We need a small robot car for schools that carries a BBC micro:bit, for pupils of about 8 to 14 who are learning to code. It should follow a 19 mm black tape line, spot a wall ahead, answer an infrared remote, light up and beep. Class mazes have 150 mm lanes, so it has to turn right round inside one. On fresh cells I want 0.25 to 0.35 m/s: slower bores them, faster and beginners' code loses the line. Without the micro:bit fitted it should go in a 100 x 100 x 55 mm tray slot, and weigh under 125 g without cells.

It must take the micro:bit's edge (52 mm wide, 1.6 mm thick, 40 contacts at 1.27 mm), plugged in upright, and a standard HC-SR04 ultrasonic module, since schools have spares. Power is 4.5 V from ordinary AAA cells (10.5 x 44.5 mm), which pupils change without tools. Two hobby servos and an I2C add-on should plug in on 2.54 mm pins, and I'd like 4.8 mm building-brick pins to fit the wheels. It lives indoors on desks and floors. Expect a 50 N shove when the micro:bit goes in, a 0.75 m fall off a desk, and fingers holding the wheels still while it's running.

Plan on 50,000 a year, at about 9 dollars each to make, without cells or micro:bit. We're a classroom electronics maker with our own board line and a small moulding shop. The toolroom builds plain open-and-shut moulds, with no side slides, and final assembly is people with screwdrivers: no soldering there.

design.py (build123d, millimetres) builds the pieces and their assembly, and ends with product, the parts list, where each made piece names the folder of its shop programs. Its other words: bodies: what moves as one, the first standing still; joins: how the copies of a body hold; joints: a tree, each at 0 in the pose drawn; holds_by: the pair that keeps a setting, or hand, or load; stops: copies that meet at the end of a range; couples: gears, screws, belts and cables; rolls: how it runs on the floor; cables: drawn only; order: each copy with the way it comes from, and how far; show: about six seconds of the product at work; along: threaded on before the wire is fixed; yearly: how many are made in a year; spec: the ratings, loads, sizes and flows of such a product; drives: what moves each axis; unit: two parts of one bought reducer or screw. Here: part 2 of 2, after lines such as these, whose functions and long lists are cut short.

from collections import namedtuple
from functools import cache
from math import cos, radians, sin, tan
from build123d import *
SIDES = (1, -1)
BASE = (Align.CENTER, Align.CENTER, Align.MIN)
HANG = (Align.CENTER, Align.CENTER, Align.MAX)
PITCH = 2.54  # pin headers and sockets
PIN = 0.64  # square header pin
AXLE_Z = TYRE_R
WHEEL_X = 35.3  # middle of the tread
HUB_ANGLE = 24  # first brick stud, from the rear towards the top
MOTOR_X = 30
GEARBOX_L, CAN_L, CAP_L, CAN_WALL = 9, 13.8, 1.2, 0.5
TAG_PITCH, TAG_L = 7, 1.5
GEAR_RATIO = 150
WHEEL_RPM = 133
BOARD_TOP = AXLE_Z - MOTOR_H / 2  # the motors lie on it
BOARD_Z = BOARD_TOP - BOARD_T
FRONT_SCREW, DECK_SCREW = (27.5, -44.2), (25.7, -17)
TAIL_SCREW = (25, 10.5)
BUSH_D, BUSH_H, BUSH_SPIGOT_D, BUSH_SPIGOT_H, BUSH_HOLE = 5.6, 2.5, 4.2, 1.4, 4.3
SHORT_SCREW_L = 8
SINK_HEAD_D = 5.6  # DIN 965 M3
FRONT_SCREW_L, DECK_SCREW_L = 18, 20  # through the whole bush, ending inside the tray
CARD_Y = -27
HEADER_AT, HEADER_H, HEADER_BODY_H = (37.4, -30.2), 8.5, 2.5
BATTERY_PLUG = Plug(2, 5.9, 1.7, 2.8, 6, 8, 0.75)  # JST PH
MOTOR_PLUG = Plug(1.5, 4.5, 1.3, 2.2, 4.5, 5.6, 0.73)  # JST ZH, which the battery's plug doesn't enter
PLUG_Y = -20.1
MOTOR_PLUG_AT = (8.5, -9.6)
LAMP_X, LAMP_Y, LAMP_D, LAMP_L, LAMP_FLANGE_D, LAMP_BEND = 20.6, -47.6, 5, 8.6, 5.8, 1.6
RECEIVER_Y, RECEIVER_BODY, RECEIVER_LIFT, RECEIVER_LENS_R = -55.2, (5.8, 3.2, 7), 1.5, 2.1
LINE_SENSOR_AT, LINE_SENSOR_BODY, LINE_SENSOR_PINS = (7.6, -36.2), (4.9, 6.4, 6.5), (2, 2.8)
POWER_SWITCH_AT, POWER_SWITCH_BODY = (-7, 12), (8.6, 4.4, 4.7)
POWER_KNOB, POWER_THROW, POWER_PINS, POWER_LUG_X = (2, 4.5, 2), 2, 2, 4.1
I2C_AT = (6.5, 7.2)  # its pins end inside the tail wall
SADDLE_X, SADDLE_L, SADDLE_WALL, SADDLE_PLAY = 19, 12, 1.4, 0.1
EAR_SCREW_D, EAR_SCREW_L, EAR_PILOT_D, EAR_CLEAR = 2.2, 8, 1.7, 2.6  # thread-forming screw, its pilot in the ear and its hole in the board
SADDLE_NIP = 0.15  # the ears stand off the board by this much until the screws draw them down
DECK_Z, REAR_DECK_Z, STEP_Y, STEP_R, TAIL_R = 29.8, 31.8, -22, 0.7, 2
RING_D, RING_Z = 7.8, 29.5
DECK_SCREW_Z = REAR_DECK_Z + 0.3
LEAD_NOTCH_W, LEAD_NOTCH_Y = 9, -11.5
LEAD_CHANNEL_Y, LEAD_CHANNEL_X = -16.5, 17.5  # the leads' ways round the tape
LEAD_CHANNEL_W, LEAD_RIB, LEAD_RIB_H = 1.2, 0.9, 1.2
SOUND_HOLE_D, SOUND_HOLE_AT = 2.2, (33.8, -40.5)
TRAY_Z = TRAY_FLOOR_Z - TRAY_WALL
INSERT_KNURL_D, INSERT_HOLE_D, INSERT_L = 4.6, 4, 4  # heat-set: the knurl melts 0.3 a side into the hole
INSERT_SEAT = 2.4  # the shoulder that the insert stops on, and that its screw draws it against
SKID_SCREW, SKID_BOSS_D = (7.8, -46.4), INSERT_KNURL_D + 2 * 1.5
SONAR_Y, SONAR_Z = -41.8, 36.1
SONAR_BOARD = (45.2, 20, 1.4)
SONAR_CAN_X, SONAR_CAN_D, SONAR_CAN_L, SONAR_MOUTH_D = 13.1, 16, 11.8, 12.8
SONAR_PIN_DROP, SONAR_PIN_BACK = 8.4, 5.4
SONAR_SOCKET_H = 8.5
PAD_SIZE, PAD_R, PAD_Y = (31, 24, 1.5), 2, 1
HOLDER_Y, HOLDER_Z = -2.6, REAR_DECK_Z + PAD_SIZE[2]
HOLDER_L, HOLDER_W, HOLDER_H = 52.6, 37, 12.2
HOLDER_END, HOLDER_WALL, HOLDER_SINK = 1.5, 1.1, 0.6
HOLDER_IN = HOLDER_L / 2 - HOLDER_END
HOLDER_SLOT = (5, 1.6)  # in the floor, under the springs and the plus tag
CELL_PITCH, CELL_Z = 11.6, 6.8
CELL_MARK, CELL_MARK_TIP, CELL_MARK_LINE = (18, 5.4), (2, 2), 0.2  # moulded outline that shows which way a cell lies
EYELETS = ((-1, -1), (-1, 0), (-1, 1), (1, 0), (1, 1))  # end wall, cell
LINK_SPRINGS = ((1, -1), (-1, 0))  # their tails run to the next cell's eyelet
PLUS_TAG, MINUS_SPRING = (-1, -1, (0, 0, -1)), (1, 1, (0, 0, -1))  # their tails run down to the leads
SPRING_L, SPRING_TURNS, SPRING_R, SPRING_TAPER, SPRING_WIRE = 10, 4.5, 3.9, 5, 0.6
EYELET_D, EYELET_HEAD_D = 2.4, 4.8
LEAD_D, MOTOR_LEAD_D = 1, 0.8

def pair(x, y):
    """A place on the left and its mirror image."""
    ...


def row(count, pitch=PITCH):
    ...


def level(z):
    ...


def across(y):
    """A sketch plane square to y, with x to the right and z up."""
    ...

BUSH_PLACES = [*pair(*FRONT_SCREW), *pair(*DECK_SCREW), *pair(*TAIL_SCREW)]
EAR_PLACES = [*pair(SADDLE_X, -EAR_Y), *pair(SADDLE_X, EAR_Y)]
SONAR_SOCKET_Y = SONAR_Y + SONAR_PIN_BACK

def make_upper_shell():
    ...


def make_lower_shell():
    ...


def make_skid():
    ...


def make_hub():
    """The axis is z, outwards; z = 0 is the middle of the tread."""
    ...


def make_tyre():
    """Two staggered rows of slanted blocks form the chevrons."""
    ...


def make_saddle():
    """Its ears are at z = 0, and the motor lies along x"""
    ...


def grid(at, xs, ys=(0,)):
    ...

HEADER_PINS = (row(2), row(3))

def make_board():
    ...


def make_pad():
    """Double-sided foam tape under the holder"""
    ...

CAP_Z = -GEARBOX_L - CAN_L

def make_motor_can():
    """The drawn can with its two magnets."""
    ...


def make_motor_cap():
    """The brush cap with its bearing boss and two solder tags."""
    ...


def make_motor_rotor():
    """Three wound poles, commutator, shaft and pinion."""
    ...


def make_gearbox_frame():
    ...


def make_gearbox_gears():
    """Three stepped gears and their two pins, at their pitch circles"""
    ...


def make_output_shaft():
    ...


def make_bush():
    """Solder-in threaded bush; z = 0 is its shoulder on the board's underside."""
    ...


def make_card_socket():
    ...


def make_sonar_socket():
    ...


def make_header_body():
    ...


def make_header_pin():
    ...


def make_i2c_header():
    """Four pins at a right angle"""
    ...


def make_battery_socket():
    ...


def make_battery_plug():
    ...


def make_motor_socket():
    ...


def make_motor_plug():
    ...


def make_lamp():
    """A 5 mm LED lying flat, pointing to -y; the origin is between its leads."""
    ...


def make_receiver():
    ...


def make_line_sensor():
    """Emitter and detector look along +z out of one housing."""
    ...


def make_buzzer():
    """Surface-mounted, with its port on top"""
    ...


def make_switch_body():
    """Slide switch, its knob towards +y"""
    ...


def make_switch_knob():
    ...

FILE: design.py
def make_sonar_board():
    """z points forward, y up."""
    length, height, thickness = SONAR_BOARD
    with BuildPart() as board:
        with BuildSketch():
            Rectangle(length, height)
            with GridLocations(length - 3.6, height - 3.4, 2, 2):
                Circle(0.8, mode=Mode.SUBTRACT)
        extrude(amount=-thickness)
        with Locations(*[(x, -SONAR_PIN_DROP) for x in row(4)]):
            Box(PIN, PIN, 2 * thickness, mode=Mode.SUBTRACT)
    return board.part


def make_sonar_chip():
    with BuildPart() as chip:
        Box(3.9, 8.7, 1.6, align=HANG)
        with GridLocations(0, 1.27, 1, 7):
            Box(6, 0.4, 0.5, align=HANG)
    return chip.part


def make_sonar_can():
    """Aluminium can with a rolled lip, and the piezo disc's cone inside."""
    r, mouth, lip = SONAR_CAN_D / 2, SONAR_MOUTH_D / 2, SONAR_CAN_L - 0.5
    with BuildPart() as can:
        with BuildSketch(Plane.XZ) as side:
            outside = ((0, 0), (r + 0.4, 0), (r + 0.4, 0.5), (r, 0.5), (r, SONAR_CAN_L), (mouth, SONAR_CAN_L))
            inside = ((mouth, lip), (r - 0.5, lip), (r - 0.5, 1.5), (1, 1.5), (1, 5), (3.5, 7.5), (3.3, 7.7), (0, 5.5))
            Polygon(*outside, *inside, align=None)
            fillet(side.vertices().sort_by_distance((r, SONAR_CAN_L, 0))[0], 0.7)
        revolve()
    return can.part


def make_sonar_mesh():
    holes = [(x, y) for x in row(13, 1) for y in row(13, 1) if x * x + y * y < (SONAR_MOUTH_D / 2) ** 2]
    with BuildPart() as mesh:
        with BuildSketch():
            Circle(SONAR_CAN_D / 2 - 0.5)
            with Locations(*holes):
                Rectangle(0.45, 0.45, mode=Mode.SUBTRACT)
        extrude(amount=-0.3)
    return mesh.part


def make_sonar_crystal():
    with BuildPart() as crystal:
        with BuildSketch():
            SlotOverall(11, 4.6)
        extrude(amount=0.6)
        with BuildSketch():
            SlotOverall(10, 3.7)
        extrude(amount=3.6)
        fillet(crystal.edges().group_by(Axis.Z)[-1], 0.4)
    return crystal.part


def make_sonar_pin():
    """Bent down behind the board, to the socket."""
    with BuildPart() as pin:
        with Locations((0, 0, 0.8)):
            Box(PIN, PIN, SONAR_PIN_BACK + 0.8 + PIN / 2, align=HANG)
        with Locations((0, 0, -SONAR_PIN_BACK)):
            Box(PIN, SONAR_Z - SONAR_PIN_DROP - (BOARD_TOP + SONAR_SOCKET_H - 6.5), PIN, align=(Align.CENTER, Align.MAX, Align.CENTER))
    return pin.part


def make_sonar_strip():
    with BuildPart() as strip:
        Box(4 * PITCH, PITCH, PITCH, align=HANG)
        with Locations(*grid((0, 0), row(4))):
            Box(PIN, PIN, PITCH, align=HANG, mode=Mode.SUBTRACT)
    return strip.part


CONTACT_STRIP = (1.2, 0.3)
TAG_DROP = CELL_Z - HOLDER_WALL - 0.7


def contact(side, cell, way=(0, 1, 0)):
    """On the inside of an end wall, with z pointing at the cell."""
    return Plane((side * HOLDER_IN, cell * CELL_PITCH, CELL_Z), way, (-side, 0, 0)).location


def contact_tail(eye_x, end_x):
    """A strip along x, with an eye that goes under an eyelet."""
    width, thickness = CONTACT_STRIP
    with BuildPart() as tail:
        with Locations(((eye_x + end_x) / 2, 0)):
            Box(abs(end_x - eye_x), width, thickness, align=HANG)
        with Locations((eye_x, 0)):
            Cylinder(EYELET_D / 2 + width / 2, thickness, align=HANG)
            Hole(EYELET_D / 2)
    return tail.part


def link_tail():
    return contact_tail(CELL_PITCH, EYELET_D)


def make_holder_tag():
    return contact_tail(0, TAG_DROP)


def make_holder_tray():
    half = HOLDER_W / 2
    with BuildPart() as tray:
        Box(HOLDER_L, HOLDER_W, HOLDER_WALL, align=BASE)
        # Side walls curl over the outer cells
        with BuildSketch(Plane.YZ):
            with BuildLine():
                outer = ThreePointArc((half, CELL_Z), (half - 0.4, CELL_Z + 2.3), (half - 1.6, CELL_Z + 4.3))
                inner = ThreePointArc((half - HOLDER_WALL, CELL_Z), (half - 1.4, CELL_Z + 2), (half - 2.4, CELL_Z + 3.8))
                Line(outer @ 1, inner @ 1)
                Polyline(inner @ 0, (half - 1.4, 3), (half - 4, HOLDER_WALL), (half, HOLDER_WALL), outer @ 0)
            make_face()
            mirror(about=Plane.YZ)
        extrude(amount=HOLDER_IN, both=True)
        with BuildSketch(Plane.XZ):
            with Locations((0, CELL_Z + 1.6)):
                RectangleRounded(17, 8, 1, align=(Align.CENTER, Align.MIN))
            with Locations(*pair(HOLDER_IN - 0.7, CELL_Z + 1)):
                Rectangle(1.4, 8, align=(Align.CENTER, Align.MIN))
        extrude(amount=HOLDER_W, both=True, mode=Mode.SUBTRACT)
        for side in SIDES:
            with BuildSketch(Plane.YZ.offset(side * HOLDER_IN)) as end:
                Rectangle(HOLDER_W, HOLDER_H, align=(Align.CENTER, Align.MIN))
                fillet(end.vertices().group_by(Axis.Y)[-1], 3)
            extrude(amount=side * HOLDER_END)
            # Low dividers that rise to the end walls
            with BuildSketch(across(side * CELL_PITCH / 2)):
                Polygon((2.8, 0.5), (HOLDER_IN, 0.5), (HOLDER_IN, HOLDER_H - 1.2), (15.5, 3.8), (2.8, 3.8), align=None)
                mirror(about=Plane.YZ)
            extrude(amount=0.45, both=True)
            for cell in (-1, 0, 1):
                with Locations(contact(side, cell) * Pos(0, 0, -HOLDER_END)):
                    Cylinder(3.7, HOLDER_SINK, align=BASE, mode=Mode.SUBTRACT)
                    Cylinder(EYELET_D / 2, HOLDER_END, align=BASE, mode=Mode.SUBTRACT)
        with Locations((HOLDER_L / 2, -CELL_PITCH / 2, CELL_Z - 0.5)):
            Box(2 * HOLDER_SINK + 0.6, 2, 7, mode=Mode.SUBTRACT)
        with Locations((0, CELL_PITCH, HOLDER_WALL), (0, -CELL_PITCH, HOLDER_WALL)):
            CounterSinkHole(1.5, 2.3, counter_sink_angle=90)
        with Locations(*[(side * (HOLDER_IN - HOLDER_SLOT[0] / 2), cell * CELL_PITCH) for side, cell, *_ in (PLUS_TAG, MINUS_SPRING, *LINK_SPRINGS)]):
            Box(*HOLDER_SLOT, 2 * HOLDER_WALL, mode=Mode.SUBTRACT)
        # The cells' outlines in the floor point away from their springs
        for side, cell, *_ in (*LINK_SPRINGS, MINUS_SPRING):
            with BuildSketch(level(HOLDER_WALL)):
                for shrink, mode in ((0, Mode.ADD), (2 * CELL_MARK_LINE, Mode.SUBTRACT)):
                    with Locations((0, cell * CELL_PITCH)):
                        Rectangle(CELL_MARK[0] - shrink, CELL_MARK[1] - shrink, mode=mode)
                        with Locations((-side * CELL_MARK[0] / 2, 0)):
                            Rectangle(2 * CELL_MARK_TIP[0] - shrink, CELL_MARK_TIP[1] - shrink, mode=mode)
            extrude(amount=-0.1, mode=Mode.SUBTRACT)
        for places, strip in ((LINK_SPRINGS, link_tail()), ((PLUS_TAG, MINUS_SPRING), make_holder_tag())):
            with Locations(*[contact(*place) for place in places]):
                add(strip, mode=Mode.SUBTRACT)
    return tray.part


def contact_spring(tail):
    """A conical contact spring, free: a cell presses it to 4 mm."""
    with BuildPart() as spring:
        with BuildLine(mode=Mode.PRIVATE):
            coil = Helix(SPRING_L / SPRING_TURNS, SPRING_L, SPRING_R, cone_angle=-SPRING_TAPER)
        with BuildSketch(Plane(coil @ 0, z_dir=coil % 0)):
            Circle(SPRING_WIRE / 2)
        halves = round(2 * SPRING_TURNS)
        sweep(path=Wire([coil.edge().trim(k / halves, (k + 1) / halves) for k in range(halves)]), is_frenet=True)
        Box(3 * SPRING_R, 3 * SPRING_R, 1, align=HANG, mode=Mode.SUBTRACT)
        add(tail)
    return spring.part


def make_link_spring():
    return contact_spring(link_tail())


def make_minus_spring():
    return contact_spring(make_holder_tag())


def make_holder_eyelet():
    """Its head is the plus contact; its shank is split into a star outside the wall."""
    r, out = EYELET_D / 2, HOLDER_SINK - HOLDER_END
    with BuildPart() as eyelet:
        with BuildSketch(Plane.XZ) as side:
            Polygon((r - 0.3, out - 0.4), (r, out - 0.4), (r, 0), (EYELET_HEAD_D / 2, 0), (EYELET_HEAD_D / 2, 1), (r - 0.3, 1), align=None)
            fillet(side.vertices().group_by(Axis.Y)[-1], 0.6)
        revolve()
        with BuildSketch(level(out)):
            with PolarLocations(r + 0.8, 6):
                Trapezoid(1.5, 2, 80, rotation=90)
        extrude(amount=-0.4)
    return eyelet.part


def cross_recess(d, top):
    with BuildPart() as recess:
        for angle in (0, 90):
            with BuildSketch(Plane.XZ.rotated((0, 0, angle))):
                Polygon((-0.15 * d, top - 0.55 * d), (0.15 * d, top - 0.55 * d), (0.55 * d, top), (-0.55 * d, top), align=None)
            extrude(amount=0.13 * d, both=True)
    return recess.part


def pan_screw(d, length, head_d, head_h):
    """Pan head with a cross recess."""
    with BuildPart() as screw:
        Cylinder(head_d / 2, head_h, align=BASE)
        fillet(screw.edges().sort_by(Axis.Z)[-1], head_h / 2)
        Cylinder(d / 2, length, align=HANG)
        chamfer(screw.edges().sort_by(Axis.Z)[0], 0.12 * d)
        add(cross_recess(d, head_h), mode=Mode.SUBTRACT)
    return screw.part


def sunk_screw(length):
    """DIN 965 M3; z = 0 is the top of the head."""
    r = SINK_HEAD_D / 2
    with BuildPart() as screw:
        with BuildSketch(Plane.XZ):
            Polygon((0, -length), (1.15, -length), (1.5, 0.35 - length), (1.5, 1.1 - r), (r, -0.4), (r, 0), (0, 0), align=None)
        revolve()
        add(cross_recess(3, 0), mode=Mode.SUBTRACT)
    return screw.part


def make_front_screw():
    return sunk_screw(FRONT_SCREW_L)


def make_deck_screw():
    return sunk_screw(DECK_SCREW_L)


def make_short_screw():
    return pan_screw(3, SHORT_SCREW_L, 5.6, 2.4)


def make_saddle_screw():
    return pan_screw(EAR_SCREW_D, EAR_SCREW_L, 4.2, 1.8)


def make_insert():
    with BuildPart() as insert:
        Cylinder(INSERT_HOLE_D / 2, INSERT_L, align=HANG)
        Hole(1.5)
    return insert.part


def on_board(x, y):
    return Location((x, y, BOARD_TOP))


def under(x, y, z):
    return Location((x, y, z), (180, 0, 0))


def on_axle(side, x):
    """z points outwards along the axle."""
    return Plane((side * x, 0, AXLE_Z), (0, side, 0), (side, 0, 0)).location


if __name__ == "__main__":
    motors = [on_axle(side, MOTOR_X) for side in SIDES]
    wheels = [on_axle(side, WHEEL_X) * Rot(0, 0, HUB_ANGLE) for side in SIDES]
    saddles = [on_board(side * SADDLE_X, 0) * Pos(0, 0, SADDLE_NIP) * Rot(0, 0, 90 - 90 * side) for side in SIDES]
    sonar = Plane((0, SONAR_Y, SONAR_Z), (1, 0, 0), (0, -1, 0)).location
    holder = Location((0, HOLDER_Y, HOLDER_Z))
    switch = on_board(*POWER_SWITCH_AT)
    cans = pair(SONAR_CAN_X, 0)
    hub, tyre, saddle, short_screw = make_hub(), make_tyre(), make_saddle(), make_short_screw()

    def copies(piece, places):
        return [place * piece for place in places]

    assembly = Compound(children=[
        Location((0, 0, BOARD_Z)) * make_board(),  # Main board-1
        Location() * make_upper_shell(),  # Upper shell-1
        Location() * make_lower_shell(),  # Lower shell-1
        Location() * make_skid(),  # Skid-1
        *copies(saddle, saddles),  # Motor saddle
        *copies(hub, wheels),  # Wheel hub
        *copies(tyre, wheels),  # Tyre
        Location((0, PAD_Y, REAR_DECK_Z)) * make_pad(),  # Holder pad-1
        *copies(make_motor_can(), motors),  # Motor can
        *copies(make_motor_cap(), motors),  # Motor cap
        *copies(make_motor_rotor(), motors),  # Motor rotor
        *copies(make_gearbox_frame(), motors),  # Gearbox frame
        *copies(make_gearbox_gears(), motors),  # Gearbox gears
        *copies(make_output_shaft(), [m * Rot(0, 0, HUB_ANGLE) for m in motors]),  # Output shaft
        *copies(make_bush(), [Location((x, y, BOARD_Z)) for x, y in BUSH_PLACES]),  # Threaded bush
        on_board(0, CARD_Y) * make_card_socket(),  # Card socket-1
        on_board(0, SONAR_SOCKET_Y) * make_sonar_socket(),  # Sonar socket-1
        on_board(0, PLUG_Y) * make_battery_socket(),  # Battery socket-1
        on_board(0, PLUG_Y) * make_battery_plug(),  # Battery plug-1
        *copies(make_motor_socket(), [on_board(*at) for at in pair(*MOTOR_PLUG_AT)]),  # Motor socket
        *copies(make_motor_plug(), [on_board(*at) for at in pair(*MOTOR_PLUG_AT)]),  # Motor plug
        *copies(make_header_body(), [on_board(*at) for at in pair(*HEADER_AT)]),  # Header body
        *copies(make_header_pin(), [on_board(*p) for at in pair(*HEADER_AT) for p in grid(at, *HEADER_PINS)]),  # Header pin
        on_board(*I2C_AT) * make_i2c_header(),  # I2C header-1
        *copies(make_lamp(), [on_board(*at) for at in pair(LAMP_X, LAMP_Y)]),  # Red lamp
        on_board(0, RECEIVER_Y) * make_receiver(),  # Infrared receiver-1
        *copies(make_line_sensor(), [under(*at, BOARD_Z) for at in pair(*LINE_SENSOR_AT)]),  # Line sensor
        on_board(*SOUND_HOLE_AT) * make_buzzer(),  # Buzzer-1
        switch * make_switch_body(),  # Power switch-1
        switch * Pos(-POWER_THROW / 2, 0, POWER_SWITCH_BODY[2] / 2) * make_switch_knob(),  # Power switch knob-1
        sonar * make_sonar_board(),  # Sonar board-1
        *copies(make_sonar_can(), [sonar * Pos(*at) for at in cans]),  # Sonar can
        *copies(make_sonar_mesh(), [sonar * Pos(*at, SONAR_CAN_L - 0.5) for at in cans]),  # Sonar mesh
        sonar * Pos(0, SONAR_BOARD[1] / 2 - 3) * make_sonar_crystal(),  # Sonar crystal-1
        *copies(make_sonar_chip(), [sonar * Pos(x, 0.5, -SONAR_BOARD[2]) for x in row(3, 19.5)]),  # Sonar chip
        sonar * Pos(0, -SONAR_PIN_DROP, -SONAR_BOARD[2]) * make_sonar_strip(),  # Sonar strip-1
        *copies(make_sonar_pin(), [sonar * Pos(x, -SONAR_PIN_DROP) for x in row(4)]),  # Sonar pin
        holder * make_holder_tray(),  # Holder tray-1
        *copies(make_link_spring(), [holder * contact(*place) for place in LINK_SPRINGS]),  # Link spring
        holder * contact(*MINUS_SPRING) * make_minus_spring(),  # Minus spring-1
        *copies(make_holder_eyelet(), [holder * contact(*place) for place in EYELETS]),  # Holder eyelet
        holder * contact(*PLUS_TAG) * make_holder_tag(),  # Holder tag-1
        *copies(make_front_screw(), [Location((x, y, RING_Z), (0, 0, 30)) for x, y in pair(*FRONT_SCREW)]),  # Front screw
        *copies(make_deck_screw(), [Location((x, y, DECK_SCREW_Z)) for x, y in pair(*DECK_SCREW)]),  # Deck screw
        *copies(short_screw, [under(*at, TRAY_Z) for at in pair(*TAIL_SCREW)]),  # Tail screw
        *copies(short_screw, [on_board(*at) for at in pair(*SKID_SCREW)]),  # Skid screw
        *copies(make_insert(), [Location((x, y, BOARD_Z - INSERT_SEAT)) for x, y in pair(*SKID_SCREW)]),  # Skid insert
        *copies(make_saddle_screw(), [under(*at, BOARD_Z) for at in EAR_PLACES]),  # Saddle screw
    ])


def numbered(name, count):
    return [f"{name}-{i + 1}" for i in range(count)]


def made(folder, material, finish):
    return {"folder": folder, "material": material, "finish": finish}


def bought(name, material, finish, grams, **more):
    return {"bought": name, "material": material, "finish": finish, "grams": grams, **more}


def m3_thread(male, z0, z1):
    return [{"male": male, "d": 3, "pitch": 0.5, "from": [0, 0, z0], "to": [0, 0, z1]}]


def lead(d, finish, points):
    return {"d": d, "finish": finish, "through": [["chassis", list(at), list(way)] for at, way in points]}


GEARMOTOR = "N20 gearmotor 4.5 V 133 rpm, brushed motor with 150:1 spur gearbox"
SONAR = "ultrasonic module HC-SR04, 5 V 15 mA"
HOLDER = "battery holder for 3 AAA cells, 4.5 V 1.1 Ah"
HEADER = "pin header 2 x 3, 2.54 mm"
SWITCH = "slide switch SK12D07, 0.3 A"
UP, DOWN = (0, 0, 1), (0, 0, -1)
MOTOR_PARTS = ("Motor can", "Motor cap", "Motor rotor", "Gearbox frame", "Gearbox gears", "Output shaft")
SONAR_PARTS = ["Sonar board-1", "Sonar crystal-1", "Sonar strip-1", *numbered("Sonar can", 2), *numbered("Sonar mesh", 2), *numbered("Sonar chip", 3), *numbered("Sonar pin", 4)]
HOLDER_PARTS = ["Holder tray-1", *numbered("Link spring", 2), "Minus spring-1", "Holder tag-1", *numbered("Holder eyelet", 5)]
TOP_PARTS = ["Card socket-1", "Sonar socket-1", "Battery socket-1", "I2C header-1", "Infrared receiver-1", "Buzzer-1", *numbered("Red lamp", 2), *numbered("Motor socket", 2)]
BOTTOM_PARTS = [*numbered("Threaded bush", 6), *numbered("Line sensor", 2)]
DRIVES = (("left", 1, 1), ("right", 2, -1))  # name, copy, side
TAG_X = MOTOR_X + CAP_Z - CAP_L - TAG_L
LEAD_Z = REAR_DECK_Z + LEAD_CHANNEL_W / 2
LEAD_TOP = HOLDER_Z + CELL_Z - TAG_DROP + 0.6
LEAD_END_X = HOLDER_IN - LEAD_D / 2
SLACK_R, SLACK_Y, SLACK_Z = 4.6, -1, (27.6, 29.2)  # the battery leads' loop under the deck: radius, centre, height out and back
RED, BLACK = "#c0201c plastic", "black plastic"
FORWARD, REARWARD = (0, -1, 0), (0, 1, 0)


def battery_lead(side):
    """From the plug round the loop of slack and up through the notch; side 1 is plus, which the loop brings to the robot's right."""
    x, r, (out, back) = side * BATTERY_PLUG.pitch / 2, SLACK_R - side * 0.6, SLACK_Z
    return (
        ((x, PLUG_Y, BOARD_TOP + BATTERY_PLUG.top - 2), UP),
        ((x, PLUG_Y, BOARD_TOP + BATTERY_PLUG.top), UP),
        ((x, PLUG_Y + 3.1, out), REARWARD),
        ((-r, SLACK_Y - 4, out), REARWARD),
        ((-r, SLACK_Y, out), REARWARD),
        ((0, SLACK_Y + r, (out + back) / 2), (1, 0, 0.15)),
        ((r, SLACK_Y, back), FORWARD),
        ((-side * 0.6, LEAD_NOTCH_Y + 0.5, back + 0.2), (0, -1, 0.3)),
        ((-side * (LEAD_NOTCH_W / 2 + 0.5), LEAD_CHANNEL_Y, LEAD_Z), (-side, 0, 0)),
    )


def motor_leads(side):
    """From the two tags over to the plug; both motors have red on pin 1."""
    x, y = MOTOR_PLUG_AT
    near, far, top = x - MOTOR_PLUG.pitch / 2, x + MOTOR_PLUG.pitch / 2, BOARD_TOP + MOTOR_PLUG.top
    front = (((TAG_X, -TAG_PITCH / 2, AXLE_Z), (-1, 0, 0)), ((2, -6.2, AXLE_Z + 0.8), (0, -1, 0.6)), ((near - 2.6, y, top + 2.5), (1, 0, 0)), ((near, y, top), DOWN), ((near, y, top - 2), DOWN))
    rear = (((TAG_X, TAG_PITCH / 2, AXLE_Z), (-1, 0, 0)), ((1, 0, AXLE_Z + 1), (0, -1, 0.4)), ((1.4, -5.5, AXLE_Z + 3.3), (0.3, -1, 0.3)), ((far - 3.6, y, top + 3.7), (1, 0, 0)), ((far, y, top), DOWN), ((far, y, top - 2), DOWN))
    ways = [[((side * at[0], *at[1:]), (side * way[0], *way[1:])) for at, way in points] for points in (front, rear)]
    return [lead(MOTOR_LEAD_D, finish, points) for finish, points in zip((BLACK, RED)[::side], ways)]


product = {
    "name": "Micro:bit educational robot car",
    "yearly": 50000,
    "pieces": {
        "Main board": made("main_board", "FR4", "black plastic"),
        "Upper shell": made("upper_shell", "ABS", "#58b7e0 plastic"),
        "Lower shell": made("lower_shell", "ABS", "#d5d7da plastic"),
        "Skid": made("skid", "acetal (POM)", "white plastic"),
        "Motor saddle": made("motor_saddle", "ABS", "white plastic"),
        "Wheel hub": made("wheel_hub", "ABS", "#e9eee6 plastic"),
        "Tyre": made("tyre", "rubber NR", "black rubber"),
        "Holder pad": made("holder_pad", "foam", "#8c8c8c plastic"),
        "Motor can": bought(GEARMOTOR, "steel", "zinc steel", 3.4),
        "Motor cap": bought(GEARMOTOR, "PA6", "black plastic", 0.3),
        "Motor rotor": bought(GEARMOTOR, "steel", "copper", 1.9),
        "Gearbox frame": bought(GEARMOTOR, "brass", "brass", 2.7),
        "Gearbox gears": bought(GEARMOTOR, "steel", "steel", 0.5),
        "Output shaft": bought(GEARMOTOR, "steel", "steel", 0.8),
        "Threaded bush": bought("solder-in threaded bush M3 x 2.5", "brass", "brass", 0.45, threads=m3_thread(False, BUSH_SPIGOT_H, -BUSH_H)),
        "Card socket": bought("micro:bit edge connector, 40 contacts, upright", "PBT", "black plastic", 3),
        "Sonar socket": bought("pin socket 1 x 4, 2.54 mm", "PBT", "black plastic", 0.4),
        "Battery socket": bought("JST PH socket B2B-PH-K, 2 A", "PA6", "white plastic", 0.2),
        "Battery plug": bought("JST PH plug PHR-2, 2 A", "PA6", "white plastic", 0.1),
        "Motor socket": bought("JST ZH socket B2B-ZR, 1 A", "PA6", "white plastic", 0.1),
        "Motor plug": bought("JST ZH plug ZHR-2, 1 A, crimped on the gearmotor's leads", "PA6", "white plastic", 0.05),
        "Header body": bought(HEADER, "PBT", "#1f4a2c plastic", 0.15),
        "Header pin": bought(HEADER, "brass", "nickel", 0.04),
        "I2C header": bought("pin header 1 x 4, 2.54 mm, right angle", "PBT", "black plastic", 0.3),
        "Red lamp": bought("LED 5 mm red, 2 V 10 mA, leads bent", "epoxy", "#8a1410 plastic", 0.3),
        "Infrared receiver": bought("infrared receiver VS1838, 38 kHz, 3.3 V", "epoxy", "black plastic", 0.3),
        "Line sensor": bought("reflective infrared sensor ITR20001", "PC", "black plastic", 0.3),
        "Buzzer": bought("magnetic buzzer MLT-5020, 3 V", "PBT", "black plastic", 0.1),
        "Power switch": bought(SWITCH, "steel", "nickel", 0.5),
        "Power switch knob": bought(SWITCH, "PA6", "black plastic", 0.1),
        "Sonar board": bought(SONAR, "FR4", "#0f4a86 plastic", 2.6),
        "Sonar can": bought(SONAR, "aluminium", "aluminium", 2),
        "Sonar mesh": bought(SONAR, "steel", "black paint", 0.1),
        "Sonar crystal": bought(SONAR, "steel", "nickel", 0.5),
        "Sonar chip": bought(SONAR, "epoxy", "black plastic", 0.15),
        "Sonar strip": bought(SONAR, "PBT", "black plastic", 0.1),
        "Sonar pin": bought(SONAR, "brass", "nickel", 0.05),
        "Holder tray": bought(HOLDER, "ABS", "black plastic", 5),
        "Link spring": bought(HOLDER, "spring steel", "nickel", 0.24),
        "Minus spring": bought(HOLDER, "spring steel", "nickel", 0.22),
        "Holder eyelet": bought(HOLDER, "brass", "nickel", 0.15),
        "Holder tag": bought(HOLDER, "steel", "nickel", 0.022),
        "Front screw": bought(f"countersunk cross-recess screw DIN 965 M3x{FRONT_SCREW_L}", "steel", "nickel", 1, threads=m3_thread(True, -2, -FRONT_SCREW_L)),
        "Deck screw": bought(f"countersunk cross-recess screw DIN 965 M3x{DECK_SCREW_L}", "steel", "nickel", 1.1, threads=m3_thread(True, -2, -DECK_SCREW_L)),
        "Tail screw": {"bought": f"ISO7045 M3x{SHORT_SCREW_L}", "material": "steel", "finish": "nickel"},
        "Skid screw": {"bought": f"ISO7045 M3x{SHORT_SCREW_L}", "material": "steel", "finish": "nickel"},
        "Skid insert": {"bought": f"INSERT M3x{INSERT_L}"},
        "Saddle screw": {"bought": f"TAPPING {EAR_SCREW_D}x{EAR_SCREW_L}", "material": "steel", "finish": "nickel"},
    },
    "bodies": {
        "chassis": ["Main board-1"],
        **{f"{name} wheel": [f"Output shaft-{n}", f"Wheel hub-{n}", f"Tyre-{n}"] for name, n, _ in DRIVES},
        **{f"{name} rotor": [f"Motor rotor-{n}"] for name, n, _ in DRIVES},
        "switch knob": ["Power switch knob-1"],
    },
    "joins": [
        *[[part, "Main board-1", "solder"] for part in (*TOP_PARTS, *BOTTOM_PARTS, *numbered("Header pin", 12), "Power switch-1")],
        *[[insert, "Skid-1", "press"] for insert in numbered("Skid insert", 2)],  # knurled, and melted in with a hot tip
        *[[f"Wheel hub-{n}", f"Output shaft-{n}", "press"] for n in (1, 2)],
        *[[f"Tyre-{n}", f"Wheel hub-{n}", "press"] for n in (1, 2)],  # stretched over the bead
        *[[pin, f"Header body-{1 + k // 6}", "press"] for k, pin in enumerate(numbered("Header pin", 12))],
        *[[pin, "Sonar socket-1", "press"] for pin in numbered("Sonar pin", 4)],  # plugged into spring contacts
        ["Battery plug-1", "Battery socket-1", "press"],  # plugged in, with a friction lock
        *[[f"Motor plug-{n}", f"Motor socket-{n}", "press"] for n in (1, 2)],  # likewise
        # The tape's own adhesive; the holder is peeled off to reach the deck screws
        ["Holder pad-1", "Upper shell-1", "glue"],
        ["Holder tray-1", "Holder pad-1", "glue"],
    ],
    "joints": [
        *[{"name": f"{name} {part}", "type": "hinge", "on": "chassis", "moves": f"{name} {part}", "at": [side * MOTOR_X, 0, AXLE_Z], "axis": [1, 0, 0]} for name, _, side in DRIVES for part in ("wheel", "rotor")],
        {"name": "power switch", "type": "slide", "on": "chassis", "moves": "switch knob", "at": [*POWER_SWITCH_AT, BOARD_TOP + POWER_SWITCH_BODY[2] / 2], "axis": [1, 0, 0], "range": [0, POWER_THROW], "holds_by": ["Power switch knob-1", "Power switch-1"]},
    ],
    "stops": [{"joint": "power switch", "at": at, "between": ["Power switch knob-1", "Power switch-1"]} for at in (0, POWER_THROW)],
    "couples": [{"follows": f"{name} rotor", "drive": f"{name} wheel", "ratio": GEAR_RATIO, "between": [f"Motor rotor-{n}", f"Output shaft-{n}"], "unit": True} for name, n, _ in DRIVES],
    # Peak is the stall torque on 4.5 V (0.5 A x 2.15 mN m/A x 150 x 0.66), and rated a quarter of it.
    "drives": [{"joint": f"{name} wheel", "by": [f"Motor can-{n}", f"Motor rotor-{n}"], "rated": 0.025, "peak": 0.1, "speed": WHEEL_RPM * 6} for name, n, _ in DRIVES],
    "rolls": {"along": [0, -1, 0], "wheels": [[f"{name} wheel", f"Tyre-{n}"] for name, n, _ in DRIVES]},

    # Rails: three AAA cells, 4.5 V, 1.5 A with both motors stalled -> red and black lead -> PH plug -> 1.5 A resettable fuse -> two FETs back to back -> VM.
    #   The FETs block reversed cells. The power switch carries only their gate current, and stops the drives. The bushes and their screws are on no net.
    #   VM 4.5 V: HR8833 bridge (1.5 A a channel), servo header, four colour lamps, step-up converter. A 5.6 V zener takes what the motors give when the car is pushed.
    #   5 V 0.3 A (MT3608): ultrasonic socket and the regulator. 3.3 V 0.25 A, 0.6 A at most (AP2112K): micro:bit, STM8 controller, sensors, buzzer.
    # Left motor: bridge A; right motor: bridge B; each has two leads and a ZH plug. There are no brakes or encoders.
    #   A shunt under each bridge limits it to 0.5 A; the controller reads it, and stops a motor that draws over 0.25 A (0.6 W) for 2 s.
    # On the board: line sensors -> LM393 -> P13, P14, and their levels -> controller; receiver -> P16; sonar P1, P2; red lamps P8, P12; colour lamps P15; buzzer P0.
    "cables": [
        lead(LEAD_D, RED, (
            *battery_lead(1),
            ((-10.3, LEAD_CHANNEL_Y, LEAD_Z), (-1, 0, 0)),
            ((-16.7, HOLDER_Y - CELL_PITCH, LEAD_Z), (-1, 0, 0)),
            ((3.4 - LEAD_END_X, HOLDER_Y - CELL_PITCH, LEAD_Z), (-1, 0, 0)),
            ((-LEAD_END_X, HOLDER_Y - CELL_PITCH, LEAD_TOP), UP),
        )),
        lead(LEAD_D, BLACK, (
            *battery_lead(-1),
            ((LEAD_CHANNEL_X - 3, LEAD_CHANNEL_Y, LEAD_Z), (1, 0, 0)),
            ((LEAD_CHANNEL_X, LEAD_CHANNEL_Y + 3, LEAD_Z), REARWARD),
            ((LEAD_CHANNEL_X, HOLDER_Y + CELL_PITCH - 3.4, LEAD_Z), REARWARD),
            ((LEAD_END_X - 3.4, HOLDER_Y + CELL_PITCH, LEAD_Z), (1, 0, 0)),
            ((LEAD_END_X, HOLDER_Y + CELL_PITCH, LEAD_TOP), UP),
        )),
        *[cable for side in SIDES for cable in motor_leads(side)],
    ],
    "order": [
        {"put": ["Main board-1"]},
        {"put": BOTTOM_PARTS, "from": DOWN, "travel": 10},
        {"put": TOP_PARTS, "from": UP, "travel": 10},
        {"put": [*numbered("Header body", 2), *numbered("Header pin", 12)], "from": UP, "travel": 10},
        {"put": ["Power switch-1", "Power switch knob-1"], "from": UP, "travel": 10},
        *[
            step
            for name, n, _ in DRIVES
            for step in (
                {"group": f"{name} drive", "steps": [{"put": [f"Motor saddle-{n}"]}, {"put": [f"{part}-{n}" for part in MOTOR_PARTS], "from": DOWN, "travel": 20}]},
                {"put": [f"@{name} drive"], "from": UP, "travel": 20},
                {"put": [f"Saddle screw-{n}", f"Saddle screw-{n + 2}"], "from": DOWN, "travel": 15},
            )
        ],
        {"put": numbered("Motor plug", 2), "from": UP, "travel": 15},
        {"put": ["Lower shell-1"], "from": DOWN, "travel": 15},
        {"put": numbered("Tail screw", 2), "from": DOWN, "travel": 15},
        {"group": "skid", "steps": [{"put": ["Skid-1"]}, {"put": numbered("Skid insert", 2), "from": DOWN, "travel": 15}]},
        {"put": ["@skid"], "from": DOWN, "travel": 15},
        {"put": numbered("Skid screw", 2), "from": UP, "travel": 15},
        # The plug is fed through the upper shell's notch and goes in on the open board; its leads have 40 mm of slack for that
        {"put": ["Battery plug-1"], "from": UP, "travel": 20},
        {"put": ["Upper shell-1"], "from": UP, "travel": 25},
        {"put": [*numbered("Front screw", 2), *numbered("Deck screw", 2)], "from": UP, "travel": 25},
        {"put": ["Holder pad-1"], "from": UP, "travel": 10},
        {"put": HOLDER_PARTS, "from": UP, "travel": 10},
        *[
            step
            for name, n, side in DRIVES
            for step in (
                {"group": f"{name} wheel", "steps": [{"put": [f"Wheel hub-{n}"]}, {"put": [f"Tyre-{n}"], "from": [-side, 0, 0], "travel": 12}]},
                {"put": [f"@{name} wheel"], "from": [side, 0, 0], "travel": 20},
            )
        ],
        {"put": SONAR_PARTS, "from": UP, "travel": 20},
    ],
    "show": [
        {"move": {"power switch": POWER_THROW}, "seconds": 0.5},
        {"light": True, "seconds": 0.5},
        {"move": {"roll": 150}, "seconds": 2},
        {"move": {"roll": 60}, "seconds": 1.2},
        {"move": {"roll": 200}, "seconds": 1.8},
    ],
    "spec": {"size": [85, 81, 44], "grams": 97, "volts": 4.5},
}
